We have the go-ahead for a Mercury orbiter. I'd like you to take on the spacecraft and the wheeled base of its shipping container. The science teams want to map the planet, and we build one craft and one base, no series. They bring two cameras, a laser altimeter, spectrometers and a magnetometer. The magnetometer has to work at least 3.2 m from the body. The cameras must swing 35° toward the Sun and 40° away from straight down. The craft has to point steadily without burning propellant all the time, and reach us on X-band wherever Earth stands relative to the Sun.

Sunlight out there is up to 11 times what we get here, and the electronics may not pass 50 °C. We need 640 W in Mercury orbit, on a 28 V bus. The 667 N main engine is already chosen. It wants 357 kg of hydrazine and 231 kg of nitrogen tetroxide, fed at 19.5 bar. Dry mass stays under 620 kg. Launch with full tanks is 7 g along the engine and 3 g across it. The launcher gives us the 37 inch clamp-band interface: a rim 959 mm across with 15° ramps.

On the ground the craft travels upright and folded on its base. The base has to roll by hand, also with full tanks, and go on a forklift with forks up to 200 x 60 mm at 920 mm centres. The container's cover exists: its bore is 2,600 mm, it takes 24 M10 bolts on a 2,644 mm circle, and I want 35 mm clear all round the craft. With the cover off, everything must pass a door 3.0 m wide and 3.8 m high.

## Design

## What the brief turns into

x runs along the wings, y toward the Sun, z up along the engine. Sizes are in mm.

- **Launch:** 508 kg dry plus 588 kg of propellant is 1,096 kg. At 7 g that is 1,096 × 9.81 × 7 = 75 kN down; at 3 g it is 32 kN sideways.
- **Heat:** at Mercury's closest to the Sun, sunlight brings 14.4 kW/m²; at its farthest, 6.2 kW/m².
- **Ground:** the fuelled craft and a 323 kg base weigh 1,419 kg. On a level floor each of four wheels carries 355 kg. On an uneven one, two wheels on a diagonal may carry nearly all of it, 710 kg each.

## One hot side, and tanks in a row

| Choice | Taken | Rejected, and why |
|---|---|---|
| Heat | One fixed fabric shade; the body lives behind it | Insulating the bare body: its 1.27 × 1.1 m sunward face alone would meet 20 kW |
| Tanks | Three side by side along y | Stacked: 3 × 1,040 above the lower deck at 1,570 reaches 4.7 m; the door is 3.8 m |
| Solar panels | Rows of cells between rows of mirrors | Cells all over: about 330 °C facing the Sun, against about 210 °C |
| Unfolding | Sprung hinges | Motors: six more drives for joints that move once |
| Earth link | Two fixed arrays, steered electronically | A dish: two driven axes, and room to fold it under the cover |

The core is 1,270 × 660 × 1,100. The centre tank stands in it and the other two stand in bays on its sunward and rear sides. Wheels, electronics and wing drives fill its two open ends.

## From tank to clamp ring

Each tank holds 204 litres. A fuel tank needs 178 and the oxidiser tank 160. The barrel has 4 mm walls: 1.95 MPa × 278 / 4 = 135 MPa, half the yield of grade 2 titanium.

Two welded rails carry each tank into the walls beside it through eight M8 screws. The heaviest load, with some 300 N for the tank itself, is 2,570 N × 7 / 8 = 2.2 kN a screw, so no deck carries a tank in bending. The engine pushes the craft away from its nozzle and settles the liquid at that end, so the upper boss is the outlet. Helium enters below through a standpipe.

Four corner posts bring the walls down onto the adapter. Each takes 75 / 4 = 19 kN. The side load at mid-body height adds 32 × 0.55 = 18 kN m, which over a 554 × 690 rectangle of posts is up to 20 kN more. Two 10 mm gussets under each post lead these 39 kN into the shell along its height.

The adapter plate between posts and gussets is 15 mm thick. At 10 mm I estimate 63 MPa in it, and at the 620 kg dry that the brief allows 63 × 1,208 / 1,096 = 69 MPa, where welded 5052 may yield at 65. Even if the stress falls only in step with the thickness, 15 mm brings it down to 69 × 10 / 15 = 46 MPa.

## Power from tilted wings

Cells cover 2 × 18 × 1.52 × 0.03 = 1.64 m². Farthest from the Sun, tilted 60° and at 15 % hot efficiency, they give 6,240 × 0.5 × 1.64 × 0.15 = 770 W.

Each wing turns through 228° on a stepper with a 160:1 strain-wave gear, in steps of 1.8 / 160 = 0.011°. It delivers 0.55 × 160 × 0.7 = 62 N m, of which I count on 60. A straight wing on the ground asks 15 kg × 9.81 × 0.029 m = 4 N m, so the drive has torque to spare. A half-open wing, with its panel 1.2 m off the axis, asks about 180 N m. That exceeds the 90 N m peak, so it hangs from a sling while it is walked out.

All six hinges share one pattern. The spring gives 6 N mm per degree and is wound 300° when folded: 1.8 N m at the start, and 0.72 N m after the longest travel of 180°. Plunger, bushes and cold cable resist with about 0.2 N m. Pyrotechnic pin pullers release the limbs, and a plunger locks each hinge open.

## Looking, pointing and talking

- **Magnetometer:** a two-part titanium boom unfolds to the rear.
- **Pointing:** four reaction wheels on 35° wedges. A rotor of 0.0143 kg m² at 6,000 rpm stores 9 N m s.
- **Cameras:** one cradle tilts both inside the adapter ring. Even with all 3 kg at its web, 35 from the axis, it needs 1.0 N m; the actuator gives 4.
- **Arrays:** they look 45° and 155° from the Sun and scan 55° each way. With a roll about the Sun line this covers every Earth angle. Waveguides 18 apart, half the 35.6 wavelength, keep grating lobes out of the scan.
- **Cooling:** four radiators beside the wing drives total 0.8 m². At 40 °C they shed at most 0.8 × 0.85 × 545 = 370 W to dark space, of which I count on 330. Diode heat pipes stop the flow when the planet heats them.

## A base that rolls

The shade hangs 380 below the separation plane, so a pedestal lifts that plane to 1,250 above the floor. The pedestal's frame stands on four shock mounts in a round tub. The castors are rated at 900 kg and have cast nylon wheels. A rating of 500 kg would be enough for the 355 on a level floor, but not for the 710 on an uneven one.

## Pieces for a single craft

At one a year I avoid moulds and dies. Carbon panels would be lighter, but each shape needs its own lay-up tool, so I pay in mass and use sheet metal.

| Pieces | Material | Process and what it asks |
|---|---|---|
| Decks, walls, bays, brackets | Aluminium 5052-H32 | Laser and brake; mostly 5 mm, generous bend radii |
| Base tub, pedestal, adapter shell | Aluminium 5052-H32 | Laser, rolled, welded |
| Base beams, corner posts | Aluminium 6061-T6 | Sawn stock, square ends |
| Clamp rings | Aluminium 6061-T6 | Milled; mating faces cut after welding |
| Tanks | Titanium grade 2 | Spun domes, rolled barrel, welded |
| Shade frame | Titanium grade 2 | 25 × 1.5 tube, bent or notched, welded |
| Panel skins, ribs, spine | Titanium grade 2 | Laser-cut sheet and sawn tube, bonded |
| Hinge leaves, latch clevises | Aluminium 6061-T6 | Milled |
| Wheel and drive housings | Aluminium 6061-T6 | Turned |
| Shade cloth, blankets | Fabric | Cut to pattern, sewn, laced or taped |

Engine, thrusters, valves, helium vessel, instruments, main electronics, gear sets, bearings, cells and castors are bought.

## Cables, pipes and the order of work

Wing cables run inside the tubes, loop round the hinges and twist in the hollow drives, so there are no slip rings. Keyed plugs part them at the roots. Propellant lines are welded, and lines that liquid can reach are heated. Each filling service has its own mouth size, so no hose fits the wrong one.

1. Adapter, lower deck, centre tank and core walls.
2. Wheels, electronics and drives through the open ends.
3. Side tanks, bays and top deck.
4. Instruments below; engine, valves and battery above.
5. Onto the base and clamped; then blankets, boom, shade and, last, wings.

For service the wings come off first. Then each radiator unscrews as a door to the electronics, and a wing drive comes out from outside.

## Check against the brief

- **Dry mass under 620 kg:** to be tested. The budget is 508 kg; adding up the pieces gives about 559, so it must be weighed.
- **7 g and 3 g:** to be tested. At 620 kg dry the adapter plate has 65 / 46 = 1.4 times in hand against yield, by estimate. The other parts are reckoned at 508 kg dry, so they must be reckoned again at 620 before the test, which loads the structure with 83 kN down and 36 kN sideways.
- **Propellant:** capacity met. The 19.5 bar needs a proof test of the welds. That the helium lasts isn't shown: 516 l × 19.5 bar takes 10,060 bar l, and the vessel gives 57 × (233 − 19.5) = 12,170 before compressibility and cooling, which must be worked out.
- **640 W at 28 V:** to be tested. The cells give 770 W by calculation, before converter losses, and the 15 % hot efficiency is an assumption. Recharging the 23 Ah battery after the planet's shadow comes on top, and needs a sum for the orbit.
- **50 °C:** to be tested in vacuum, once the units' heat is summed against the 330 W, also with the heat pipes stopped.
- **Magnetometer 3.2 m out:** met, 3.3 m from the bracket of the boom's latch, the nearest part of the body.
- **Cameras 35° and 40°:** met. The pivot's range is 40° and 50°, but at 50° the ring's edge cuts into both cameras' views.
- **Earth at any angle:** met by geometry. The two scans only just meet, at 100° from the Sun, so the link there is to be tested.
- **Steady pointing:** to be tested. How soon sunlight's push fills the wheels, so that thrusters must unload them, is still to be calculated.
- **Clamp ring:** met, 959 and 15°.
- **Cover:** met, 45 clear at the wing hinges for the 35 asked, and 24 holes for M10 on 2,644.
- **Door:** met, 2,680 wide and 3,440 high.
- **Forks:** section and spacing met, pockets 290 × 100 inside at 920 centres. Forks must reach well past the middle, 1,150 in, so I need their length from the buyer.
- **Rolling with full tanks:** castor load met, on an uneven floor too. At the 620 kg dry allowed, two castors on a diagonal carry (1,208 + 323) / 2 = 766 kg each, and they are rated at 900. The push by hand has no sum yet; it depends on the floor and must be found before release.

Trade-offs, of which the first and last stay open:

- The engine's bell ends 40 below the shade's top, so with half the Sun's disc, up to 0.9°, a pitch of more than about 1° puts sunlight on it. The buyer must say whether flight keeps within that; if not, the shade must be taller.
- The wing drives have no brakes; in flight detent torque holds them, and under weight the motor current does.
- The hinge springs are sized for weightlessness, so wings are opened by hand on the ground.
- Over the base the boom must swing out partly before its elbow can open.
- The launcher must leave room for the shade, 380 below the separation plane. I have to ask the buyer; without that room the shade's lower edge must change.

design.py (build123d, millimetres) builds the pieces and their assembly, and ends with product, the parts list, where each made piece names the folder of its shop programs. Its other words: bodies: what moves as one, the first standing still; joins: how the copies of a body hold; joints: a tree, each at 0 in the pose drawn; stops: copies that meet at the end of a range; couples: gears, screws, belts and cables; springs: their two ends; cables: drawn only; order: each copy with the way it comes from, and how far; show: about six seconds of the product at work; yearly: how many are made in a year; spec: the ratings, loads, sizes and flows of such a product; drives: what moves each axis; tools: tool points with their payload. Part 1 of 6:

FILE: design.py
"""Mercury orbiter with wings and boom stowed, on the wheeled base of its shipping container.

x runs along the wings, y toward the Sun, z up along the main engine.
"""
import math
from collections import defaultdict, namedtuple
from contextlib import contextmanager

from build123d import *

# The structure is sized for a launch with full tanks: 7 g along the engine, and 3 g across it

# ---- Stand
TUB_R, TUB_Z, TUB_TOP, TUB_T = 1230, 280, 570, 6
RIM_IN, RIM_OUT, RIM_T = 1215, 1340, 8
COVER_BOLTS, COVER_BOLT_R = 24, 1322  # for the container's cover, whose bore of 2600 clears the stowed craft by 45 all round
PORT_Z, TUB_PORTS = 420, ((-4, 70), (3.5, 24), (11, 70), (21, 70))  # angle, diameter
POCKET_W, POCKET_H, POCKET_L, POCKET_X, BOX_WALL = 300, 110, 2300, 460, 5
BEAM_W, BEAM_H, BEAM_X, BEAM_Y, BEAM_TOP = 100, 140, 660, 800, 580
POST_X, POST_H = 600, 60  # over the outer wall of a fork pocket
MOUNT_PLATE, MOUNT_FLANGE_T, MOUNT_HOLES = (190, 100, 10), 8, (80, 30)  # shock mounts under the frame
MOUNT_H = BEAM_TOP - BEAM_H - TUB_Z - TUB_T - POST_H - 2 * MOUNT_PLATE[2]
TABLE_R, TABLE_T, PEDESTAL_R, PEDESTAL_TOP = 730, 10, 480, 890
CASTOR_ANGLE, CASTOR_AT, CASTOR_H, CASTOR_D, CASTOR_W = 38, 1335, 250, 160, 70
CASTOR_PLATE, CASTOR_HOLES, CASTOR_TRAIL = (135, 110, 10), (105, 80), 45  # EN 12532 top plate
HANGER_W, HANGER_H, HANGER_OUT, HANGER_NOSE, HANGER_CREST, HANGER_T = 200, 294, 80, 60, 50, 12

RING_R, RING_T = 470, 5
# The 37 inch clamp-band interface, Delta 3712: rims 959 across with 15 degree ramps; a lip centres the rings, a dowel clocks them
V_R, V_EDGE, V_ANGLE, V_NECK, V_BORE, V_LIP_R, V_LIP_H, V_PLAY, V_DOWEL_AT = 479.5, 5, 15, 15, 450, 444, 4, 0.15, 459
BAND_IN, BAND_OUT, BAND_HALF, BAND_GAP, BAND_EAR = 472, 490, 13, 1.5, (40, 18)
FLANGE_IN, FLANGE_OUT, FLANGE_T, ADAPTER_IN, ADAPTER_T = 440, 485, 8, 400, 15
CORNER_X, CORNER_POST, CORNER_BOLTS, CORNER_SCREWS = 277, (70, 30, 160), 15, (18, 50, 130)  # where a wall crosses the adapter
GUSSET_T, GUSSET_GAP = 10, 58  # two gussets under each post, either side of its bolts, lead its load into the shell along their whole height
HOIST_X, HOIST_W, HOIST_DROP, HOIST_RISE, HOIST_EYE = 376, 36, 180, 45, 16  # lugs for the crane's slings
SWITCH_H, SWITCH_SCREWS = 60, (30, 60)  # separation switch
SEPARATION_Z, ADAPTER_H, CORE_H = 1250, 320, 1100
LOW_Z = SEPARATION_Z + ADAPTER_H  # underside of the lower deck
TOP_Z = LOW_Z + CORE_H  # upper face of the top deck
MID_Z = (LOW_Z + TOP_Z) / 2
T, BEND_R, LIP, LIP_HOLE = 5, 7, 40, 26  # panel, inside radius, flange width, its screw line
CORE_X, CORE_Y, COLUMN, DECK_Y, DECK_CORNER = 635, 330, 330, 385, 50
CROSS_H, TRUSS_Z, TRUSS_W, TRUSS_H, TRUSS_BAR = 1060, 290, 540, 420, 60
BAY_X, BAY_Y, BAY_R, BAY_ROOT, BAY_KNEE, REAR_DROP, SUN_DROP = 300, 909, 40, 400, 800, 700, 540
ARCH_W, ARCH_H, CLEAT_L = 120, 170, 470
SHELF_GAP, SHELF_W, DRIVE_BEAM_W = 150, 220, 200
SLOT_X, SLOT_W, SLOT_L = 440, 90, 340  # harness windows in the top deck
THIN_T, THIN_R, BAR_R = 3, 4, 9  # light brackets and plates; inside radius of bent flat bar

# ---- Tanks and valves
TANK_R, TANK_T, DOME_T, BARREL_L, TANK_Y, NECK_R = 280, 4, 3, 480, 615, 40
BAFFLE_IN, BAFFLE_T, BOSS_R, BOSS_BOLTS, BOSS_SLIP, BOSS_SPIGOT = 200, 1, 45, 34, 10, 7
BOSS_H = CORE_H / 2 - T - BARREL_L / 2 - TANK_R
RAIL_L, RAIL_PITCH, RAIL_SCREWS, RAIL_SCREW_L = 300, 30, 4, 16  # two on each barrel carry the tank's weight into the walls beside it
# Height on the barrel, upper end over its middle, width. The low side rail is tapped before it is welded on, and is wide to keep the seams from its threads
RAILS = {"Side rail": (BAY_X - T - TANK_R, 235, 35), "Centre rail": (COLUMN - T - TANK_R, 80, 16)}
VANE, VANE_AT, VANES = (32, 1, 40), 21, 4  # against a vortex in the outlet
# Helium enters, and the tank is vented, by a standpipe whose mouth is 80 over the propellant on the ground and in launch; spokes of the baffle steady it
STANDPIPE_D, STANDPIPE_WALL, STANDPIPE_TOP, STANDPIPE_PLAY, SPOKES, SPOKE_W = 12, 1, 410, 0.6, 3, 16
HEATER_ARC, HEATER_H, HEATER_T, HEATER_BLOCK = 50, 400, 0.3, (16, 30, 20)
# The two struts of a foot aim at the boss, so they only push and pull: 2.5 kN each at 3 g, which a dowel takes in shear
STRUT_W, STRUT_WALL, STRUT_FROM, STRUT_TO, STRUT_ANGLE, TANK_FOOT = 20, 1.5, 50, 310, 40, (160, 150)
STRUT_PAD, STRUT_PAD_AT, STRUT_PAD_HOLES, STRUT_PAD_DOWEL = (64, 56), 300, 40, 20
HELIUM_R, HELIUM_L, HELIUM_Y, HELIUM_H, HELIUM_BASE, AUX_R, AUX_Z = 185, 680, 450, 193, (480, 230), 125, 1975
# Each service has a mouth of its own, a 37 degree flare end to SAE AS4395, so no ground hose fits another; its thread, and the thread's diameter
MOUTHS = {"Charge valve": ("3/8-24", 9.5), "Helium fill valve": ("7/16-20", 11.1), "Fuel vent valve": ("1/2-20", 12.7),
          "Fuel fill valve": ("9/16-18", 14.3), "Oxidiser vent valve": ("3/4-16", 19.1), "Oxidiser fill valve": ("7/8-14", 22.2)}
SERVICE_X, MOUTH_CAP_L, MOUTH_CAP_WALL = 575, 12, 2.5
SERVICE = {1: {-40: "Charge valve", 20: "Fuel fill valve", 80: "Fuel vent valve", 140: "Fuel vent valve", 200: "Fuel fill valve"},  # fuel on the right
           -1: {-30: "Oxidiser fill valve", 30: "Oxidiser vent valve", 190: "Helium fill valve"}}  # oxidiser on the left
VALVE_L, VALVE_PORT, VALVE_HOLES, FEED_Y = 100, 22, 40, (-96, -32, 32, 96)
LINE_D, LINE_WALL, STUB_L, FITTING_L, TRANSDUCER_H = 6.35, 0.7, 12, 30, 45  # every port is a weld stub for 1/4 inch line

ENGINE_H, EXIT_R, STOOL_L, STOOL_W, STOOL_H, SHIELD_L, SHIELD_W, SHIELD_T = 660, 145, 210, 150, 110, 230, 160, 1
MODULE_X, MODULE_Y, MODULE_H, MODULE_TOP, MODULE_BASE, MODULE_W, FOOT = 487, 310, 150, 80, 110, 70, 36
MODULE_CANT = 20  # turns the jets of the small thrusters away from the shade's flaps
REAR_STOOL_H, REAR_STOOL_W, REAR_THRUSTERS = 100, 70, ((-540, 2580), (540, 1660))
HANG_L, HANG_FOOT, HANG_W, HANG_HOLE = 140, 55, 60, 110
LOW_THRUSTER, SUN_THRUSTER_Y, SUN_THRUSTER_Z = (620, 270), 895, 2200
THRUSTER_BORE, THRUSTER_HOLES = 20, 32

# ---- Wings
WING_Z, ROOT_X, ARM_L, YOKE_L, ROOT_FOLD, PANEL_FOLD = 2230, 700, 590, 200, 52, 169
WING_RANGE = (-24, 204)
PANEL_L, PANEL_H, SKIN_T, HONEYCOMB_T = 1540, 1750, 0.3, 17
ROW_PITCH, ROWS, CELL_W, MIRROR_W, ROW_L, ROW_T = 92, 9, 30, 60, 1520, 0.4
# Polyimide insulates the cells from the skin. Each string feeds the bus strip through a diode of its own, which bridges the gap between them
FILM_T, DIODE, DIODE_GAP = 0.1, (10, 12, 1), 4
CAP_D, CAP_T = 30, 1.5  # dark caps in the middle band, over the ribs
TUBE_D, ARM_WALL, BOOM_WALL, SPINE_L = 32, 2.5, 1, 1260
TERMINAL_AT, TERMINAL_L, BUS_W = 1340, 60, 20
RIB_L, RIB_T, RIB_AT, WING_LATCH_AT = 700, 5, (260, 740, 1240), 1080
ROOT_LATCH_AT, ARM_HEEL, ARM_TAB = 295, 660, 30  # second latch, on the arm and on the inner boom
SNUBBER_Z, SNUBBER_W, SNUBBER_HEEL, SNUBBER_FOOT, SNUBBER_TAB = 410, 30, 650, 60, 45
# Two buffers press the stowed panel against its latch pin with 465 N, against 370 N at 3 g, and start it on its way.
# Each sits on a screw that is turned in from behind until the rubber is squeezed by 2, and is then locked by its nut
BUFFER_D, BUFFER_H, BUFFER_SQUEEZE, ADJUSTER_L, ADJUSTER_HEAD, ADJUSTER_GAP, M8_NUT = 25, 20, 2, 25, 3, 5, (13, 6.8)
SLING_AT, SLING_W, SLING_GRIP, SLING_EYE = 900, 40, 80, 10  # a rig takes the wing's weight here while it opens on the ground
SLEEVE_R, SLEEVE_GAP = 17.05, 2  # blankets shade the tubes and the cable in them
SLEEVES = {"Arm sleeve": ROOT_LATCH_AT - 68, "Spine sleeve": 193}
PLUG_D, PLUG_L, PLUG_NOSE, ROOT_SOCKET_L = 7, 8, 6, 14  # keyed connectors at the three roots, which mate as the leaf goes on

# ---- Magnetometer boom
BOOM_Y, BOOM_Z, INNER_L, OUTER_L, BOOM_LATCH_AT = -1089, 2720, 1400, 2040, 1650
SADDLE_AT, SADDLE_W, OUTRIGGER_FOOT, SENSOR_L = 160, 24, 70, 80
ROOT_BOOM_FOLD, ELBOW_FOLD = 90, 180
STRAP = [(-150, 2750), (-150, 2640), (-30, 2374), (30, 2374), (30, 2420), (-60, 2620), (-60, 2750)]  # carries the root latch
MAST_T, MAST_R, MAST_X, MAST_NECK, MAST_TOP = 6, 9, (-200, 45), (-80, 2760), 2990
CONE_R0, CONE_R1, CONE_H, CONE_T, CONE_CORNER = 34, 58, 110, 0.8, 5

# ---- Sprung hinge, one pattern for all six
LEAF_L, LEAF_H, LEAF_W, LEAF_RELIEF, HINGE_OFFSET, SOCKET_L, LEAF_BORE = 60, 40, 33, 0.5, 31, 40, 12
KNUCKLE_R, KNUCKLE_W, RAMP_R, NOTCH_R, BUSH_D, PIN_D, BUSH_LIP, END_PLAY = 10, 8, 10.5, 3.5, 10, 8, 1, 0.3
TUBE_PLAY, TUBE_PIN_PLAY, LUG_DOWEL = 0.25, 0.1, (4, 8)  # stock tube is 32 +-0.13; every tube is bonded, and clocked by a dowel
LOOP_L = 18  # slot in the back of each leaf, through which the cable's slack bows out when the hinge opens
LEAF_FACE, NOTCH_Y, MAST_FACE = LEAF_H / 2 - HINGE_OFFSET, -KNUCKLE_R - NOTCH_R, BOOM_Y + LEAF_L
INNER_KNUCKLE = LEAF_W - KNUCKLE_W - BUSH_LIP - END_PLAY  # outer face of the inner knuckle
# The square wire gives 6 N mm a degree: 1.8 N m folded, and 0.72 N m still after 180 degrees. That is 3.6 times what resists it there:
# the plunger 0.065 N m if its track were dry, the bushes 0.035 and the cold cable 0.1
SPRING_WIRE, SPRING_R, SPRING_TURNS, SPRING_PITCH, SPRING_LEG = 2, 10, 12, 2.15, 35
STOP_AT, STOP_R, STOP_SCREWS, DOWEL_D, DOWEL_L, DOWEL_AT, DOWEL_GRIP = 34, 52, [(-52, -17), (-52, -45)], 6, 20, 10.5, 0.03
LOCK_AT, LOCK_D, LOCK_STROKE, PLUNGER_D, PLUNGER_L = (-10, -42), 8, 5, 12, 20
CLIP_GROOVE = (3, -LEAF_W - 0.95, -LEAF_W - 0.2)  # radius, from, to: DIN 6799 size 6
LUG_T, LUG_R, LUG_PIN, LUG_NOSE, CLEVIS_SLOT, CLEVIS_CHEEK, CLEVIS_BACK, CLEVIS_W = 8, 19.5, 60, 12, 14, 10, 23, 48
LATCH_PIN, LATCH_PIN_L, LATCH_STROKE, LATCH_HOLES, LUG_HOLE = 8, 31, 24, 36, 8.2
HOLD_DOWN_L, HOLD_DOWN_FOOT, HOLD_DOWN_W, HOLD_DOWN_T, HOLD_DOWN_R = 200, 120, 80, 8, 12
WEB_ARM, WEB_FOOT, WEB_RELIEF = 135, 105, 22  # a welded web makes a triangle of the panel's bracket

LACE_W, LACE_T, LACE_HOLE, LACE_PITCH, LACES, RADOME_LACES = 2, 1, 3, 290, 8, (-305, 0, 305)  # loops of ceramic cord
SHADE_H, FRAME_D, FRAME_WALL, FRAME_R, CLOTH_T = 2500, 25, 1.5, 75, 3
SHADE_PLAN = [(240, 985), (580, 845), (930, 500)]  # centre line of the frame, right half
POST_SHIFT = 30  # a post stands beside each bend
HOOP_Z = SHADE_H / 2 - FRAME_D / 2
BRACE_Z, STAY_FOOT, STAY_RISE, STAY_TOP, STAY_REACH = 470, (248, 610), 110, 3180, 230
# Each brace is one leg of a tripod, with a strut from the middle of the Sun wall and a spur from beside it. Ties, rails and diagonals triangulate the frame:
# at 7 g and 3 g it is stressed to 60 MPa and sways 5. Heights are from the middle of the body
STRUT_FOOT_Z, STRUT_TOP_Z, SPUR_X, SPUR_Z, TIE_AT, SHADE_RAIL_Z, MIDDLE_RAIL_Z, DIAGONAL_Z = 40, 395, 430, 498, 30, 530, 560, (-575, -1090)
PAD_L, PAD_W, PAD_HOLES = 58, 44, 44
FLAP_W, FLAP_Z, FLAP_D, FLAP_WALL, FLAP_R = 120, (1700, 3260), 12, 1.5, 40
SENSOR_Z, SENSOR_ALONG, SENSOR_PLATE_W, SENSOR_WINDOW, TAB_T = 1060, 0.62, 90, 100, 4
ARRAY_W, FRONT_ARRAY_H, REAR_ARRAY_H, FRONT_ARRAY_Z, REAR_ARRAY = 270, 640, 870, 3010, (235, -1005, 2540)
REAR_ARRAY_TURN = 25  # the arrays look 45 and 155 degrees from the Sun, so a scan of 55 each way finds the Earth at any angle
# WR-90 waveguide, shorted at both ends. Eight steer the high-gain beam, and the ninth is the fan-beam antenna. They stand on their narrow walls,
# half the wavelength of 35.6 apart, so that no grating lobe appears within 60 degrees of scan
GUIDES, GUIDE_PITCH, GUIDE_W, GUIDE_H, GUIDE_WALL, SHORT_T, PROBE_D = 9, 18, 12, 25, 1, 5, 4.1  # stock tube, 23 x 10 inside for 22.86 x 10.16
GUIDE_X = [(k - (GUIDES - 1) / 2) * GUIDE_PITCH for k in range(GUIDES)]
SLOT_PITCH = 28  # half the guide wavelength of 8.43 GHz in the 23 bore
GUIDE_SLOT, SLOT_SLANT = (2, 4.5), 12  # width and depth: a slot crosses the narrow wall and runs on into the broad ones, 17 long in all
FORMER_AT, FEED_DROP = (730, 2575), (-230, 2800)  # the front array's electronics on the Sun bay's left wall; x and z at which its cables turn down
SLOTS = {"Short waveguide": 20, "Long waveguide": 28}
STRAP_W, STRAP_SCREWS, BRACKET_SHIFT = 40, 90, 20
FRONT_BULGE, REAR_BULGE, RADOME_T, RADOME_R = 100, 72, 1, 25

# Their edges are bound with tape, which is left out
QUILT_T, QUILT_GAP, QUILT_R, QUILT_EDGE, WRINKLE = 1, 7, 2, 345, 16
# Four radiators, above and below each wing drive, shed 330 W at 40 C. They stand on insulating washers, and are fed by diode heat pipes,
# which stop when the planet heats a radiator
RADIATOR_Z, RADIATOR_H, RADIATOR_T, RADIATOR_R, RADIATOR_LIP, RADIATOR_LIP_H, INSULATOR_T = 252, 300, 2, 3, 40, 90, 2
PIPE_W, PIPE_R, PIPE_Z, PIPE_LEGS = 10, 30, 392, (235, 155, 270)  # along the wall, across and along the radiator
PIPE_FLANGE, PIPE_HOLES = (5, 32, 230), (90, 11)  # flange of the condenser; its screws along and across it
REAR_QUILT_LOW = 1275
# Flat blankets lie on both decks, with a window round each thing that stands there; floors close the two tank bays below their lowest lines,
# and a skirt and lid cover the valves and harness windows of the top deck
FLOOR_Z, WINDOW_GAP, SKIRT_H, INERTIAL_Y = 1515, 2, 100, -215
SKIRT = [(375, -317), (492, -200), (492, 215), (421, 286)]  # right half
# height, then side, shoulder and rear corner of the right half as (x, distance behind the axis)
REAR_QUILT = [(2700, 348, 600, 330, 915, 255, 945), (2440, 348, 600, 330, 918, 255, 948), (2180, 348, 600, 330, 918, 255, 948),
              (1930, 348, 600, 330, 918, 255, 948), (1780, 335, 580, 265, 800, 140, 915), (1620, 310, 480, 200, 700, 85, 840),
              (1450, 300, 420, 150, 560, 50, 720), (1240, 290, 415, 150, 490, 50, 520)]
HOOD_Y, HOOD_SLOPE = -590, 12
# height above the deck, half width, half length, corner
HOOD = [(-20, 299, 262, 24), (200, 292, 256, 40), (390, 280, 246, 55), (470, 245, 215, 60)]

# ---- Bearing seats, by the bearing: its outer ring is bonded in, with 0.04 of play
SEAT_608, SEAT_6802, SEAT_6907 = 11.02, 12.02, 27.52

# ---- Wing drive. z points outward from the mounting face; rows are (radius, z, chamfer)
DRIVE_X, DRIVE_RATIO, DRIVE_BOLTS, DRIVE_R, DRIVE_FLANGE_R, DRIVE_FLANGE_T, STACK = 605, 160, 52, 45, 58, 11, 36
SHAFT_Z, NOSE_Z, CUP_Z, GEAR_Z, CASE_Z, CAP_Z = 75, 31, -27, -53, -68, -119  # shaft end, nose, flexspline, circular spline, motor, its cap
BOSS_T, GEAR_T, WASHER_T, WAVE_HUB_R, SPLINE_BOLTS, BOSS_SCREWS = 5.4, 7.5, 2, 12, 31, 12  # strain-wave gear, size 20
CUP_BORE, SHAFT_END_R = 8, (TUBE_D + TUBE_PLAY - 0.03) / 2
SHAFT_WASHER = (CUP_BORE + 0.1, 20)
DRIVE_HOUSING = [(SEAT_6907, NOSE_Z, 0.5), (35, NOSE_Z, 0.5), (35, DRIVE_FLANGE_T), (DRIVE_FLANGE_R, DRIVE_FLANGE_T, 0.5), (DRIVE_FLANGE_R, 0, 0.5),
                 (DRIVE_R, 0), (DRIVE_R, CASE_Z, 0.5), (35, CASE_Z, 0.5), (35, GEAR_Z), (27.8, GEAR_Z, 0.3), (27.8, -26), (SEAT_6907, -25), (SEAT_6907, -15),
                 (24.5, -15), (24.5, 21), (SEAT_6907, 21)]
OUTPUT_SHAFT = [(5.05, SHAFT_Z, 0.3), (SHAFT_END_R, SHAFT_Z, 1), (SHAFT_END_R, 34), (20, 34, 0.5), (20, NOSE_Z), (17.505, NOSE_Z), (17.505, -24.9, 0.5),
                (CUP_BORE - 0.005, -24.9), (CUP_BORE - 0.005, -31, 0.5), (5.05, -31, 0.3)]  # its spigot centres the flexspline
DRIVE_SPACER = [(17.55, 21, 0.3), (20, 21, 0.3), (20, -15, 0.3), (17.55, -15, 0.3)]
MOTOR_HOUSING = [(10.5, -65, 0.3), (34.97, -65, 0.5), (34.97, CASE_Z), (DRIVE_R, CASE_Z, 0.5), (DRIVE_R, -74, 0.5), (36.5, -74), (36.5, CAP_Z, 0.5),
                 (30, CAP_Z, 0.5), (30, -77), (28, -77), (28, -73), (SEAT_6802, -73, 0.3), (SEAT_6802, CASE_Z), (10.5, CASE_Z)]
MOTOR_CAP = [(SEAT_6802, -116, 0.3), (29.97, -116, 0.5), (29.97, CAP_Z), (36.5, CAP_Z, 0.5), (36.5, -127, 0.5), (10.5, -127, 0.3), (10.5, -121.1), (SEAT_6802, -121.1)]
ROTOR_SHAFT = [(5.5, -44, 0.3), (7.505, -44, 0.5), (7.505, -73), (8.47, -73, 0.3), (8.47, -116, 0.3), (7.505, -116), (7.505, -122, 0.5), (5.5, -122, 0.3)]
WIRE_TUBE_D, WIRE_TUBE_WALL, WIRE_TUBE_L, CABLE_CLAMP_AT, CABLE_CLAMP_T = 10, 1, 143, 182, 12
MOTOR_BOLTS, CAP_BOLTS, POT_HOLES = 40.5, 33.25, 25

# ---- Reaction wheel. z rises from the underside of its base
WHEEL_AT, WHEEL_TILT, WHEEL_SEAT, WHEEL_LOW, WHEEL_BASE_T, WHEEL_R, WHEEL_EARS = (483, 150), 35, 226, 45, 6, 119, 95
WHEEL_BOLTS, WHEEL_BOARD_R, WHEEL_POSTS, POST_L, BOARD_T = 115, 70, 60, 12, 1.6
WHEEL_HOUSING = [(110, 6, 0.5), (WHEEL_R, 6, 0.5), (WHEEL_R, 40, 0.5), (108.93, 40), (108.93, 46, 0.5), (88, 46), (40, 56), (34, 56),
                 (34, 78, 0.5), (30, 78, 0.5), (30, 64), (28, 64), (28, 60), (SEAT_608, 60, 0.3), (SEAT_608, 53), (9.5, 53), (9.5, 51), (44, 51), (110, 36)]
WAVE_H, WAVE_T, WAVE_SQUEEZE = 1.5, 0.25, 0.2  # a wave spring preloads the two angular-contact bearings with 30 N; the upper outer ring slides
TRIM_HOLES, TRIM_Z, TRIM_SCREWS = 12, 64, (1, 3)  # the rotor is balanced to grade G1 on its own bearings, with set screws in its rim
SEAL_GROOVE = (107.85, 41.7, 43.85)  # radius, from, to: for a 1.5 cord
WHEEL_COVER = [(109, 40, 0.8), (WHEEL_R, 40, 0.5), (WHEEL_R, 44, 0.5), (111.5, 44), (111.5, 85), (22, 105), (22, 112, 0.5), (16, 112, 0.3), (16, 110), (9.5, 110, 0.3),
               (9.5, 107 + WAVE_H), (SEAT_608, 107 + WAVE_H), (SEAT_608, 101, 0.3), (24, 101), (109, 82)]
# The rotor's chamber is pumped down to 1 mbar through two holes past the upper bearing and a copper tube in the plug, which is then pinched shut
PINCH_D, PINCH_WALL, PINCH_L, PINCH_TIP, PUMP_HOLE_D, PUMP_HOLE_AT = 6, 1, 18, (8, 2, 4), 2, 13.5
WHEEL_PLUG = [(3.025, 111), (15.97, 111, 0.3), (15.97, 112), (19, 112, 0.5), (19, 118), (13, 122), (5, 122), (5, 126, 0.5), (3.025, 126, 0.3)]
BEARING_CAP = [(0, 45), (14, 45, 0.5), (14, 51), (9.47, 51), (9.47, 51.8, 0.3), (0, 51.8)]
FLYWHEEL = [(96, 52, 0.5), (104, 52, 0.5), (104, 79), (40, 89), (16, 89), (16, 94, 0.5), (6, 94, 0.3), (6, 86, 0.3), (40, 86), (96, 77)]
WHEEL_SHAFT = [(0, 52), (4.003, 52, 0.5), (4.003, 60), (5.97, 60, 0.3), (5.97, 76), (8, 76, 0.3), (8, 80), (16, 80, 0.3), (16, 86, 0.3),
               (5.995, 86), (5.995, 100, 0.3), (4.003, 100), (4.003, 108, 0.5), (0, 108)]
SOCKET_Z, SOCKET_D, SOCKET_ANGLE, LEAD_HOLE, MOTOR_PLUG, WHEEL_PLUG_R, HUB_BOLTS = 24, 16, 75, 24, 45, 58, 11
FEED_THROUGH_H = 6  # ends 7 below the stator; the motor's eight wires run through it unbroken to the board, and are potted in it

# ---- Camera pivot
PIVOT_Y, PIVOT_DROP, PIVOT_RANGE, YOKE_X, YOKE_W, CRADLE_X, CRADLE_W, CRADLE_LOW = -200, 140, (-50, 40), 110, 170, 100, 120, 35
WIDE_AT, NARROW_AT, FILTER_CIRCLE, FILTER_D, FILTERS, FILTER_WHEEL_R, FILTER_GAP, AXLE_BOLTS = (-38, -20), (48, 0), 40, 16, 12, 52, 6, 10.5
FILTER_SHAFT_D, FILTER_FLAT, FILTER_PILOT, FILTER_HOLES = 5, 2, 22, 23  # NEMA 11
PIVOT_HOUSING = [(SEAT_608, 0, 0.3), (24, 0, 0.5), (24, 10, 0.5), (9.5, 10, 0.3), (9.5, 7), (SEAT_608, 7)]
PIVOT_AXLE = [(0, 0), (15, 0, 0.5), (15, 5, 0.5), (6, 5), (6, 15), (4.003, 15), (4.003, 22, 0.5), (0, 22)]

# ---- Electronics
CARD_L, CARD_W, CARD_HOLES = 233, 160, [(x, y) for x in (-110, 0, 110) for y in (-74, 50)]  # 6U card
CARD_SOCKETS = {"bus": -82, "right": -49, "left": -16, "camera": 22, "release": 71}
# D-subminiature: the camera's is a DA-15, and the squibs' the only DB-25 on the craft, so it mates with nothing else; the others are DE-9, with ears 25 apart
CARD_PINS, SOCKET_EARS = CARD_W / 2 - 9.12, {"camera": 33.3, "release": 47.1}
CASE_L, CASE_W, CASE_H, CASE_WALL, CASE_BASE_W, CASE_MOUTH = 250, 176, 27, 7, 210, (200, 24)
CASE_CORNER, CASE_POCKET_R = 5, 6.5
ARMING_PLUG = (41, 14, 10)  # DA-15, held by its two jack screws
BOX_X, UPPER_BOX_Z, LOWER_BOX_Z = 503, 2480, 1975
# A 26 round guide passes all above 6.8 GHz; the panel under it is its short, and the probe stands a quarter guide wavelength from that
HORN_BORE, HORN_R, HORN_PROBE_D, HORN_PROBE_Z, HORN_PROBE_L = 13, 18, 6, 18, 10
HORN = [(HORN_BORE, 0), (28, 0, 0.5), (28, 4, 0.5), (HORN_R, 4), (HORN_R, 70, 0.5), (16.5, 70), (HORN_BORE, 35)]
BATTERY_TRAY, VESSEL_D, VESSEL_H = (330, 400, 60), 65, 290
BATTERY_PIPE_D, BATTERY_PIPE_AT, PIPE_PAD_D, PIPE_PAD_T = 12, (135, 160), 40, 14

# ---- Harness: diameter and finish of each kind of cable
# Lines that liquid can reach are wound with heater tape and gold foil, whose thickness is left out
# Grommets and cable clamps are slit; cables are threaded with their crimped contacts, which then snap into the shells of their plugs
BUS = (7, "#c9502a plastic")
POWER, SIGNAL, LEAD, COAX, LINE = (5, "#c9502a plastic"), (4, "white plastic"), (3, "white plastic"), (4, "#8a5a2a plastic"), (LINE_D, "titanium")
HEATED = (LINE_D, "gold")
LIMP = (3, "#c9502a plastic")  # across the wing hinges: two loose, finely stranded PTFE cores of 1 mm2 without a jacket, limp in the cold
HOT_COAX = (2.2, "stainless steel")  # silica-insulated, for 600 C
CABLE_BEND, PIN_PITCH, ROW_GAP, PINS_IN_ROW, SOCKET_H, GROMMET_D = 3.6, 20, 30, 8, 6, 11
MANIFOLD_PORTS = (((1, 0, 0), 9), ((0, 0, 1), 8))

# ---- Standard parts
PITCH = {2.5: 0.45, 3: 0.5, 4: 0.7, 5: 0.8, 8: 1.25, 10: 1.5}
CLEARANCE = {2.5: 2.9, 3: 3.4, 4: 4.5, 5: 5.5, 8: 9, 10: 11}
HEAD = {2.5: (4.5, 2), 3: (5.5, 2.5), 4: (7, 3), 5: (8.5, 4), 8: (13, 6), 10: (16, 8)}  # ISO 4762: across, key
SCREW_LENGTHS, M4_WASHER = (6, 8, 10, 12, 14, 16, 20, 25, 30), (4.3, 9, 0.8)  # ISO 7089
BEARINGS = {"608": (8, 12.5, 22, 7), "708": (8, 12.5, 22, 7), "6802": (15, 17.9, 24, 5), "6907": (35, 41, 55, 10)}  # bore, inner ring, outside, width

UP, DOWN, EAST, WEST, SUN, REAR = (0, 0, 1), (0, 0, -1), (1, 0, 0), (-1, 0, 0), (0, 1, 0), (0, -1, 0)
BASE = (Align.CENTER, Align.CENTER, Align.MIN)
SIDES, BREAK_OUT = (1, -1), 0.05


# ================================================================ Sketching
def sin(degrees):
    return math.sin(math.radians(degrees))


def cos(degrees):
    return math.cos(math.radians(degrees))


def frame(origin, z=UP, x=None):
    return Location(Plane(origin, x_dir=x, z_dir=z))


def point(at, *xyz):
    return (at * Pos(*xyz)).position


def heading(at, way):
    return point(at, *way) - at.position


def polar(radius, count, start=0):
    return [(radius * cos(start + k * 360 / count), radius * sin(start + k * 360 / count)) for k in range(count)]


def corners(x, y):
    return [(a * x, b * y) for a in SIDES for b in SIDES]


def rounded(points, radii):
    """Lines through the points, with an arc of the given radius at each corner."""
    points = [Vector(p) for p in points]
    edges, last = [], points[0]
    for a, b, c, r in zip(points, points[1:], points[2:], radii):
        u, v = (a - b).normalized(), (c - b).normalized()
        half = u.get_angle(v) / 2
        back = r * cos(half) / sin(half)
        edges += [Edge.make_line(last, b + u * back),
                  Edge.make_three_point_arc(b + u * back, b + (u + v).normalized() * (r / sin(half) - r), b + v * back)]
        last = b + v * back
    return edges + [Edge.make_line(last, points[-1])]


def shifted(points, by):
    """The polyline moved to its left."""
    points = [Vector(p) for p in points]
    normals = [Vector(UP).cross(b - a).normalized() for a, b in zip(points, points[1:])]
    return [p + (m + n) * (by / (1 + m.dot(n))) for p, m, n in zip(points, normals[:1] + normals, normals + normals[-1:])]


def strip(points, t, r):
    """Section of bent sheet: one face runs through the points, the metal lies to their left, r is the inside radius, or a list of them."""
    right, left, radii = [Vector(p) for p in points], shifted(points, t), r if isinstance(r, list) else [r] * len(points)
    inward = [(b - a).cross(c - b).Z > 0 for a, b, c in zip(right, right[1:], right[2:])]
    edges = rounded(right, [v + t * i for v, i in zip(radii, inward)]) + rounded(left, [v + t * (not i) for v, i in zip(radii, inward)])
    return Face(Wire(edges + [Edge.make_line(right[0], left[0]), Edge.make_line(right[-1], left[-1])]))


def hat_line(top, base, height):
    """Underside of a top-hat bracket; top and base are its inside widths."""
    half = [(base / 2 + FOOT, 0), (base / 2, 0), (top / 2, height - T)]
    return [(-x, y) for x, y in half] + half[::-1]


def hat(top, base, height, r=BEND_R):
    return Plane.XZ * strip(hat_line(top, base, height), T, r)


def chamfered(rows):
    """The corners of a turned section, with its chamfers cut."""
    out = []
    for a, b, c in zip(rows[-1:] + rows, rows, rows[1:] + rows[:1]):
        for other in (a, c) if len(b) > 2 else ():
            f = b[2] / math.dist(other[:2], b[:2])
            out.append((b[0] + (other[0] - b[0]) * f, b[1] + (other[1] - b[1]) * f))
        out += [b] * (len(b) == 2)
    return out


def section(rows):
    return Plane.XZ * Face(Wire.make_polygon(chamfered(rows)))


def band(r0, r1, z0, z1):
    return section([(r0, z0), (r1, z0), (r1, z1), (r0, z1)])


def faceted(rings):
    """A closed body of flat triangles through rings of points."""
    faces = [Face(Wire.make_polygon(ring)) for ring in (rings[0], rings[-1])]
    for i, (low, high) in enumerate(zip(rings, rings[1:])):
        for k in range(len(low)):
            quad = [low[k - 1], low[k], high[k], high[k - 1]]
            a, b, c, d = quad if (i + k) % 2 else quad[1:] + quad[:1]
            faces += [Face(Wire.make_polygon(three)) for three in ((a, b, c), (a, c, d))]
    return Solid(Shell(faces)).fix()


def halved(rows):
    """The rows, with one more midway between each two."""
    middles = [tuple((u + v) / 2 for u, v in zip(a, b)) for a, b in zip(rows, rows[1:])]
    return [row for pair in zip(rows, middles) for row in pair] + rows[-1:]


def crease(i, k):
    """How far a blanket puckers at a stitch, from 0 to 1."""
    return (1 + math.sin(2.3 * i * i + 1.7 * k * k + i * k)) / 2


# ================================================================ Places, hole series and order of assembly
Bore = namedtuple("Bore", "at along d depth tap blind ream")
AT, HOLES, BODIES = defaultdict(list), defaultdict(dict), defaultdict(list, craft=[])
PLACE, BODY_OF, PIPES, TRUSS = {}, {}, defaultdict(list), {}
JOINS, JOINTS, STOPS, SPRINGS, COUPLES, DRIVES, CABLES, TOOLS = ([] for _ in range(8))
STEPS = [[]]


def copy_of(piece, at, body="craft", **joins):
    """Places a copy. The keywords name its joins: glue="Tube-1", weld=["Post-1", "Post-2"]."""
    AT[piece].append(at)
    name = f"{piece}-{len(AT[piece])}"
    PLACE[name], BODY_OF[name] = at, body
    BODIES[body].append(name)
    JOINS.extend([name, other, kind] for kind, others in joins.items() for other in ([others] if isinstance(others, str) else others))
    return name


def step(names, way, travel, then=None):
    """then: a second straight move, or a list of them, for what comes in round a corner."""
    move = {"path": [Vector(way) * travel, *map(Vector, then if isinstance(then, list) else [then])]} if then else {"from": Vector(way), "travel": travel}
    STEPS[-1].append({"put": names, **(move if STEPS[-1] else {})})


def put(piece, at, way=UP, travel=100, body="craft", **joins):
    """Places a copy and puts it in from way, which is given in the piece's own axes."""
    name = copy_of(piece, at, body, **joins)
    step([name], heading(at, way), travel)
    return name


@contextmanager
def aside(name, way, travel, then=None):
    """What is put within is built on the bench, and then goes in as one."""
    STEPS.append([])
    yield
    steps = STEPS.pop()
    step(["@" + name], way, travel, then)
    STEPS[-1].insert(-1, {"group": name, "steps": steps})


def bore(copy, at, d, depth, tap=False, blind=False, ream=False):
    """Notes a hole along -z of at in that copy; every copy of the piece gets it."""
    own = PLACE[copy].inverse() * at
    start, along = (tuple(round(v, 4) + 0 for v in vector) for vector in (own.position, heading(own, DOWN)))
    HOLES[copy.rpartition("-")[0]].setdefault(tuple(round(v, 1) for v in start), Bore(start, along, d, depth, tap, blind, ream))


def screw_length(size, grip, wall):
    """The stock length that engages 1.2 diameters in a blind hole, or 1 to 1.5 in a wall without standing out of it."""
    fitting = [n for n in SCREW_LENGTHS if grip + size <= n <= grip + (wall or 3 * size)]
    return next((n for n in fitting if n >= grip + (1.5 if wall else 1.2) * size), fitting[-1])


def screws(size, at, points, through, into, grip, wall=None, then=None, lift=2, length=None):
    """Cap screws with their heads on the plane at. They pass grip of the copies in through, and hold in a blind
    thread of into, or in one that is tapped through its wall. An M4 between two panels gets a washer, so that its tip stays clear of what lies behind."""
    washer = M4_WASHER[2] * (size == 4 and grip == wall == T)
    if washer:
        step([copy_of("Washer M4", at * Pos(x, y), BODY_OF[into]) for x, y in points], heading(at, UP), 2 * T + lift, then)
    names, length = [], length or screw_length(size, grip + washer, wall)
    for x, y in points:
        head = at * Pos(x, y)
        names.append(copy_of(f"Screw M{size}x{length}", head * Pos(0, 0, washer), BODY_OF[into]))
        for copy in [through] if isinstance(through, str) else through:
            bore(copy, head, CLEARANCE[size], grip + 0.5)
        bore(into, head * Pos(0, 0, -grip), size, wall or length - grip + 2 * PITCH[size], tap=True, blind=not wall)
    step(names, heading(at, UP), length + lift, then)
    return names


def drill(piece):
    """Cuts the hole series of a piece. Threads stand at their major diameter."""
    tools = []
    for hole in HOLES[piece].values():
        end = hole.depth + BREAK_OUT * (not hole.blind)
        rows = [(0, -BREAK_OUT), (hole.d / 2, -BREAK_OUT), (hole.d / 2, end), (0, end)]
        if hole.blind and hole.tap:
            r, deep = (hole.d - PITCH[hole.d]) / 2, hole.depth + 2 * PITCH[hole.d]
            rows[3:] = [(r, hole.depth), (r, deep), (0, deep + r * cos(59) / sin(59))]
        elif hole.blind:
            rows[3] = (0, end + hole.d / 2 * cos(59) / sin(59))
        tools.append(Solid.revolve(section(rows), 360, Axis.Z).moved(frame(hole.at, hole.along)))
    if tools:
        add(tools, mode=Mode.SUBTRACT)


def turned(piece, rows, groove=None):
    with BuildPart() as part:
        revolve(section(rows), Axis.Z)
        if groove:
            revolve(band(groove[0], groove[0] + 5, *groove[1:]), Axis.Z, mode=Mode.SUBTRACT)
        drill(piece)
    return part.part


def annulus(piece, r0, r1, height, arc=360):
    with BuildPart() as part:
        revolve(band(r0, r1, 0, height), Axis.Z, arc)
        drill(piece)
    return part.part


def plate(piece, length, width, t, corner=0):
    with BuildPart() as part:
        with BuildSketch():
            RectangleRounded(length, width, corner) if corner else Rectangle(length, width)
        extrude(amount=t)
        drill(piece)
    return part.part


def folded(piece, profile, width):
    """Sheet of one section, drawn width long about its plane."""
    with BuildPart() as part:
        extrude(profile, width / 2, both=True)
        drill(piece)
    return part.part


def box_tube(width, height, wall, length):
    with BuildPart() as part:
        with BuildSketch():
            RectangleRounded(width, height, 2 * wall)
            RectangleRounded(width - 2 * wall, height - 2 * wall, wall, mode=Mode.SUBTRACT)
        extrude(amount=length)
    return part.part


def bent_tube(piece, points, d, wall, radius):
    with BuildPart() as part:
        with BuildSketch(Plane(points[0], z_dir=Vector(points[1]) - Vector(points[0]))):
            with Locations(Rot(0, 0, 90)):
                Circle(d / 2)
                Circle(d / 2 - wall, mode=Mode.SUBTRACT)
        sweep(path=Wire(rounded(points, [radius] * len(points))))
        drill(piece)
    return part.part


# ================================================================ Layout, in the order of assembly
FLIP = Rot(180, 0, 0)
RING_BOLTS = [(x * 420 * cos(a), y * 420 * sin(a)) for a in (12, 40) for x, y in corners(1, 1)]
WALL_BOLTS = (-600, -380, -130, 130, 380, 600)
UNITS = {  # length, width, height
    "Power converter": (250, 230, 130), "Distribution unit": (250, 230, 130), "Flight computer": (260, 200, 125), "Radio": (250, 220, 110),
    "Data processor": (200, 160, 100), "Inertial unit": (270, 130, 150), "Star tracker": (150, 122, 120), "Laser altimeter": (270, 230, 110),
    "Optical spectrometer": (300, 150, 170), "X-ray spectrometer": (200, 130, 120), "Gamma-ray spectrometer": (220, 170, 70),
    "Neutron spectrometer": (230, 150, 150), "Particle spectrometer": (150, 100, 130), "Plasma spectrometer": (140, 90, 100),
    "Sun sensor": (84, 60, 45), "Auxiliary tank": (270, 200, 0), "Heater unit": (200, 100, 50), "Phase shifter": (266, 50, 28),
    "Beam former": (210, 60, 28), "Feed bar": (210, 40, 8), "Umbilical panel": (130, 90, 40)}
UNIT_EAR, UNIT_BASE = 14, 4
SOCKET_ROWS = {"Power converter": 1, "Distribution unit": 6, "Flight computer": 2, "Radio": 1, "Data processor": 3, "Heater unit": 2, "Phase shifter": 1}
FITTINGS = ("Tee", "Transducer")
VALVE_TRAINS = [  # on the top deck: place of the first valve, heading, and the pieces in the order of the flow
    (-200, 200, -90, "Tee", "Latch valve", "Tee", "Regulator", "Tee", "Check valve", "Tee"),  # helium for the fuel
    (200, 200, -90, "Transducer", "Latch valve", "Tee", "Regulator", "Tee", "Check valve", "Latch valve"),  # helium for the oxidiser
    (-280, -100, -90, "Check valve", "Transducer", "Tee"),  # to the rear fuel tank
    (-280, 120, 90, "Check valve", "Transducer", "Tee"),  # to the sunward fuel tank
    (280, 20, 90, "Check valve", "Transducer", "Tee"),  # to the oxidiser tank
    (0, 250, 0, "Pyro valve"), (0, 185, 0, "Pyro valve"),  # link the two branches, before and after the regulators
    (330, -200, 90, "Transducer", "Latch valve"),  # fuel for the engine
    (-340, -200, 90, "Tee", "Latch valve")]  # oxidiser for the engine


def unit_holes(piece):
    length, width, _ = UNITS[piece]
    return corners((length - UNIT_EAR) / 2, width / 2 - 12) if length > 100 else [(s * (length - UNIT_EAR) / 2, 0) for s in SIDES]


def mount(piece, at, host, wall=T, travel=30):
    """A bought unit, screwed down by its flange."""
    name = put(piece, at, travel=travel)
    screws(4, at * Pos(0, 0, UNIT_BASE), unit_holes(piece), name, host, UNIT_BASE, wall)
    return name


def bearing(size, at, way, fixed, turning, housing):
    """Bonds a ball bearing into its housing, and gives the inner ring."""
    rings = [copy_of(f"Bearing {size} outer", at, fixed, glue=housing), copy_of(f"Bearing {size} inner", at, turning)]
    step(rings, heading(at, way), 70)
    return rings[1]


def joint(name, on, moves, at, span=None, kind="hinge", **more):
    JOINTS.append({"name": name, "type": kind, "on": on, "moves": moves, "at": at.position, "axis": heading(at, UP),
                   **({"range": list(span)} if span else {}), **more})


def lay_frame():
    """Beams, table, pedestal and ring, on four shock mounts. Gives the mounts."""
    middle, t = BEAM_TOP - BEAM_H / 2, MOUNT_PLATE[2]
    with aside("stand frame", UP, 320):
        last = put("Stand table", Pos(0, 0, BEAM_TOP))
        sides = [put("Side beam", frame((s * BEAM_X, BEAM_Y - BEAM_W / 2, middle), REAR, EAST), REAR, 160, weld=last) for s in SIDES]
        cross = [put("Cross beam", frame((-BEAM_X - BEAM_W / 2, s * BEAM_Y, middle), EAST, SUN), SUN, weld=sides) for s in SIDES]
        for piece, z in (("Pedestal", BEAM_TOP + TABLE_T), ("Ring flange", PEDESTAL_TOP - FLANGE_T), ("Test ring", PEDESTAL_TOP),
                         ("Stand ring", SEPARATION_Z)):
            last = put(piece, Pos(0, 0, z), weld=last)
        plates = [put("Mount plate", Pos(x, y, BEAM_TOP - BEAM_H) * FLIP, weld=cross[y < 0]) for x, y in corners(POST_X, BEAM_Y)]
        bore(last, Pos(V_DOWEL_AT, 0, SEPARATION_Z), DOWEL_D - DOWEL_GRIP, V_NECK, ream=True)
        put("Dowel", Pos(V_DOWEL_AT, 0, SEPARATION_Z - V_NECK + 2), UP, 25, press=last)
        mounts = []
        for seat in plates:
            mounts.append(put("Shock mount", PLACE[seat] * Pos(0, 0, t + MOUNT_H) * FLIP, DOWN))
            screws(8, PLACE[seat] * Pos(0, 0, t + MOUNT_FLANGE_T), corners(*MOUNT_HOLES), mounts[-1], seat, MOUNT_FLANGE_T, t)
    return mounts


def lay_stand():
    floors = [put("Tub floor", Pos(0, 0, TUB_Z) * Rot(0, 0, 90))]
    floors.append(put("Tub floor", Pos(0, 0, TUB_Z) * Rot(0, 0, -90), weld=floors[0]))
    walls = []
    for turn in (180, 0):
        walls.append(put("Tub wall", Pos(0, 0, TUB_Z + TUB_T) * Rot(0, 0, turn), weld=floors + walls))
    for k in range(4):
        put("Tub rim", Pos(0, 0, TUB_TOP - RIM_T) * Rot(0, 0, 90 * k), weld=walls[k < 2])
    for x, y in polar(COVER_BOLT_R, COVER_BOLTS, 180 / COVER_BOLTS)[:COVER_BOLTS // 4]:
        bore("Tub rim-1", Pos(x, y, TUB_TOP), CLEARANCE[10], RIM_T)
    for s, floor in zip(SIDES, floors[::-1]):
        put("Fork pocket", frame((s * POCKET_X, -POCKET_L / 2, TUB_Z - POCKET_H / 2), SUN, EAST), SUN, weld=floor)
    posts = [put("Stand post", Pos(x, y, TUB_Z + TUB_T), weld=floors[x > 0]) for x, y in corners(POST_X, BEAM_Y)]
    seats = [put("Mount plate", PLACE[post] * Pos(0, 0, POST_H) * Rot(0, 0, 90), weld=post) for post in posts]
    places = [Rot(0, 0, turn + s * CASTOR_ANGLE) * Pos(0, -CASTOR_AT, CASTOR_H) for turn in (0, 180) for s in SIDES]
    hangers = []
    for k, at in enumerate(places):
        gussets = [put("Castor gusset", at * frame((s * (HANGER_W - TUB_T) / 2, 0, HANGER_T), EAST, SUN), WEST, weld=walls[k // 2]) for s in SIDES]
        hangers.append(put("Castor plate", at, DOWN, weld=gussets))
    for k, (at, hanger) in enumerate(zip(places, hangers), 1):
        axle, swivel, roll = at * Pos(0, CASTOR_TRAIL, CASTOR_D / 2 - CASTOR_H) * Rot(0, 90, 0), f"swivel {k}", f"castor {k}"
        top, fork, wheel = copy_of("Castor top", at), copy_of("Castor fork", at, swivel), copy_of("Castor wheel", axle, roll)
        step([top, fork, wheel], heading(at, REAR), 250)
        screws(10, at * FLIP * Pos(0, 0, CASTOR_PLATE[2]), corners(*(v / 2 for v in CASTOR_HOLES)), top, hanger, CASTOR_PLATE[2], HANGER_T, lift=CASTOR_H - 40)
        joint(swivel, "craft", swivel, at, holds_by=[top, fork])  # one pedal locks swivel and wheel
        joint(roll, swivel, roll, axle, holds_by=[fork, wheel])
    for shock_mount, seat in zip(lay_frame(), seats):
        screws(8, PLACE[seat] * Pos(0, 0, MOUNT_PLATE[2] + MOUNT_FLANGE_T), corners(*MOUNT_HOLES), shock_mount, seat, MOUNT_FLANGE_T, MOUNT_PLATE[2],
               then=[(math.copysign(160, PLACE[seat].position.X), 0, 0), (0, 0, TUB_TOP - TUB_Z)])


def wheel_seat():
    """Section of the wedge under a reaction wheel, and the place of the wheel on it."""
    run, rise = WHEEL_SEAT * cos(WHEEL_TILT) / 2, WHEEL_SEAT * sin(WHEEL_TILT)
    points = [(-run - FOOT, 0), (-run, 0), (-run, WHEEL_LOW + rise), (run, WHEEL_LOW), (run, 0), (run + FOOT, 0)]
    return points, Pos(0, 0, WHEEL_LOW + rise / 2) * Rot(0, WHEEL_TILT, 0) * Pos(0, 0, T)

def lay_wheel(k, foot, deck):
    points, seat = wheel_seat()
    at, body, out = foot * seat, f"wheel {k}", (math.copysign(320, foot.position.X), 0, 0)
    wedge = put("Wheel wedge", foot)
    screws(4, foot * Pos(0, 0, T), corners(points[-1][0] - 9, 80), wedge, deck, T, T)
    with aside(body, heading(at, UP), 12, out):
        base = put("Wheel base", at)
        board_at = at * Pos(0, 0, POST_L)
        posts = [put("Standoff", at * Pos(x, y), DOWN, 20, press=base) for x, y in polar(WHEEL_POSTS, 3, 60)]
        board = put("Wheel board", board_at)
        fix_board(board, board_at, posts, polar(WHEEL_POSTS, 3, 60), base)
        with aside(f"wheel housing {k}", heading(at, UP), 60):
            housing = put("Wheel housing", at)
            put("Bearing cap", at, DOWN, glue=housing)
            put("Feed-through", at * Pos(0, LEAD_HOLE, 51), DOWN, glue=housing)
        for screw in screws(4, at * FLIP, polar(WHEEL_BOLTS - 0.5, 4, 45), base, housing, WHEEL_BASE_T):
            bore(wedge, PLACE[screw] * FLIP, 10, T)
        socket = at * Rot(0, 0, SOCKET_ANGLE) * frame((WHEEL_R, 0, SOCKET_Z), EAST, SUN)
        put("Wheel socket", socket, glue=housing)
        bore(housing, socket * Pos(0, 0, 1), SOCKET_D, 13)
        bore(housing, at * Pos(0, LEAD_HOLE, 60), 6, 9)
        stator = put("Wheel stator", at * Pos(0, 0, 64), glue=housing)
        with aside(f"rotor {k}", heading(at, UP), 70):
            shaft = put("Wheel shaft", at, body=body)
            magnets = put("Wheel magnets", at * Pos(0, 0, 64), DOWN, body=body, glue=shaft)
            flywheel = put("Flywheel", at, body=body)
            screws(3, at * Pos(0, 0, 94), polar(HUB_BOLTS, 3), flywheel, shaft, 8, 6)
            for z, way, seat_join in ((53, DOWN, {"glue": housing}), (100, UP, {})):  # each is pressed on by its inner ring
                place = at * Pos(0, 0, z)
                step([copy_of("Bearing 708 outer", place, **seat_join), copy_of("Bearing 708 inner", place, body, press=shaft)], heading(at, way), 20)
            for n in range(TRIM_HOLES):
                hole = at * Rot(0, 0, n * 360 / TRIM_HOLES) * frame((FLYWHEEL[1][0], 0, TRIM_Z), EAST)
                bore(flywheel, hole, 3, FLYWHEEL[1][0] - FLYWHEEL[0][0], tap=True)
                if n in TRIM_SCREWS:
                    put("Set screw", hole * Pos(0, 0, -1), UP, 7, body)
        put("Wave spring", at * Pos(0, 0, 107 - WAVE_SQUEEZE / 2), travel=30)
        put("Wheel seal", at * Pos(0, 0, sum(SEAL_GROOVE[1:]) / 2))
        with aside(f"wheel cover {k}", heading(at, UP), 90):
            cover = put("Wheel cover", at)
            for x, y in polar(PUMP_HOLE_AT, 2):
                bore(cover, at * Pos(x, y, 110), PUMP_HOLE_D, 9)
            put("Pinch tube", at * Pos(0, 0, 112), travel=20, glue=put("Wheel plug", at, glue=cover))
        screws(3, at * Pos(0, 0, 44), polar(WHEEL_BOLTS, 6, 30), cover, housing, 4)
    screws(4, at * Pos(0, 0, WHEEL_BASE_T), corners(WHEEL_EARS, WHEEL_EARS), base, wedge, WHEEL_BASE_T, T, heading(at, UP) * 60)
    joint(body, "craft", body, at)
    DRIVES.append({"joint": body, "by": [stator, magnets], "rated": 0.075, "peak": 0.09, "speed": 36000})


def fix_board(board, at, posts, points, base):
    """Screws a board onto standoffs that are pressed into base."""
    names = []
    for post, (x, y) in zip(posts, points):
        bore(base, PLACE[post] * FLIP, 4.2, WHEEL_BASE_T)
        bore(board, at * Pos(x, y, BOARD_T), 3.2, BOARD_T)
        names.append(copy_of("Screw M3x6", at * Pos(x, y, BOARD_T)))
    step(names, heading(at, UP), 8)


def lay_tank(k, y, way, travel):
    """Welds a main tank, and gives its bosses and rails. Thrust settles the liquid at the engine's end, so the upper boss is the outlet
    and helium enters by the lower one, through the standpipe. The rails carry the tank; the bosses steady it."""
    at, bosses, rail = Pos(0, y, MID_Z), [], "Side rail" if y else "Centre rail"
    with aside(f"tank {k}", way, travel):
        barrel = put("Tank barrel", at * Pos(0, 0, -BARREL_L / 2))
        put("Tank baffle", at, travel=300, weld=barrel)
        dome = put("Tank dome", at * FLIP * Pos(0, 0, BARREL_L / 2), weld=barrel)
        with aside(f"inlet {k}", DOWN, BARREL_L + 2 * TANK_R):
            bosses.append(put("Slip boss" if y else "Tank boss", at * FLIP * Pos(0, 0, BARREL_L / 2 + TANK_R), weld=dome))
            put("Standpipe", at * Pos(0, 0, BOSS_SPIGOT - BARREL_L / 2 - TANK_R), travel=20, weld=bosses[0])
        dome, neck = put("Tank dome", at * Pos(0, 0, BARREL_L / 2), weld=barrel), at * Pos(0, 0, BARREL_L / 2 + TANK_R)
        with aside(f"outlet {k}", UP, 100):
            bosses.append(put("Tank boss", neck, weld=dome))
            step([copy_of("Vortex vane", neck * Rot(0, 0, n * 360 / VANES) * frame((VANE_AT, 0, -BOSS_SPIGOT - VANE[2] / 2), SUN, EAST), weld=bosses[1])
                  for n in range(VANES)], DOWN, 20)
        rails = [put(rail, at * Rot(0, 0, 90 - 90 * s) * Pos(TANK_R, 0, RAILS[rail][1] - RAIL_L), EAST, 20, weld=barrel) for s in SIDES]
        put("Tank heater", at * Rot(0, 0, -135 if y > 0 else 135), EAST, 20, glue=barrel)
    return bosses, rails


def fix_rail(rail, wall):
    """The screws enter 11: their tips stay 4 clear of the barrel under a side rail, and the holes of a centre rail are blind."""
    height = RAILS[rail.rpartition("-")[0]][0]
    screws(8, PLACE[rail] * frame((height + T, 0, RAIL_L), EAST, DOWN), [((k + 0.5) * RAIL_PITCH, 0) for k in range(RAIL_SCREWS)], wall, rail, T,
           height if rail.startswith("Side") else None, length=RAIL_SCREW_L)


def fix_boss(boss, host):
    face = PLACE[boss] * Pos(0, 0, BOSS_H + T)
    bore(host, face, 20.2, T)
    if boss.startswith("Tank boss"):
        screws(5, face, polar(BOSS_BOLTS, 6), host, boss, T)


def lay_tank_foot(k, turn, adapter):
    """Two struts that steady the lower boss of a side tank from the adapter."""
    at, pads = Rot(0, 0, turn) * Pos(0, -TANK_Y, LOW_Z), []
    with aside(f"tank foot {k}", heading(at, REAR), 500):
        foot = put("Tank foot", at)
        for s in SIDES:
            root = at * Rot(0, 0, -s * STRUT_ANGLE)
            strut = put("Tank strut", root * frame((0, STRUT_FROM, T + STRUT_W / 2), SUN, WEST), SUN, weld=foot)
            pads.append(put("Strut pad", root * Pos(0, STRUT_PAD_AT), DOWN, weld=strut))
    for pad in pads:
        screws(8, PLACE[pad] * Pos(0, 0, T), polar(STRUT_PAD_HOLES / 2, 2), pad, adapter, T, ADAPTER_T, length=RAIL_SCREW_L)
        seat = PLACE[pad] * Pos(0, STRUT_PAD_DOWEL)
        bore(pad, seat * Pos(0, 0, T), DOWEL_D + 0.03, T, ream=True)
        bore(adapter, seat, DOWEL_D - DOWEL_GRIP, ADAPTER_T, ream=True)
        put("Dowel", seat * Pos(0, 0, -DOWEL_L / 2), UP, DOWEL_L + 2, press=adapter)
    return foot


def lay_wall(piece, turn, adapter):
    """A core wall with its two corner posts, which take its load down onto the adapter's gussets."""
    x, low, high = CORNER_SCREWS
    with aside(piece.lower(), heading(turn, SUN), 100):
        wall = put(piece, turn * Pos(0, CORE_Y, MID_Z))
        posts = [put("Corner post", turn * Pos(s * CORNER_X, CORE_Y + CORNER_POST[1] / 2, LOW_Z), SUN) for s in SIDES]
        for post in posts:
            screws(8, PLACE[post] * frame((0, -CORNER_POST[1] / 2 - T, 0), REAR, EAST), [(s * x, z) for s in SIDES for z in (low, high)], wall, post, T,
                   lift=LIP + T)
    for post in posts:
        screws(10, PLACE[post] * FLIP * Pos(0, 0, ADAPTER_T), [(s * CORNER_BOLTS, 0) for s in SIDES], adapter, post, ADAPTER_T,
               then=Vector(0, 0, SEPARATION_Z - 100) - PLACE[post].position)
    return wall
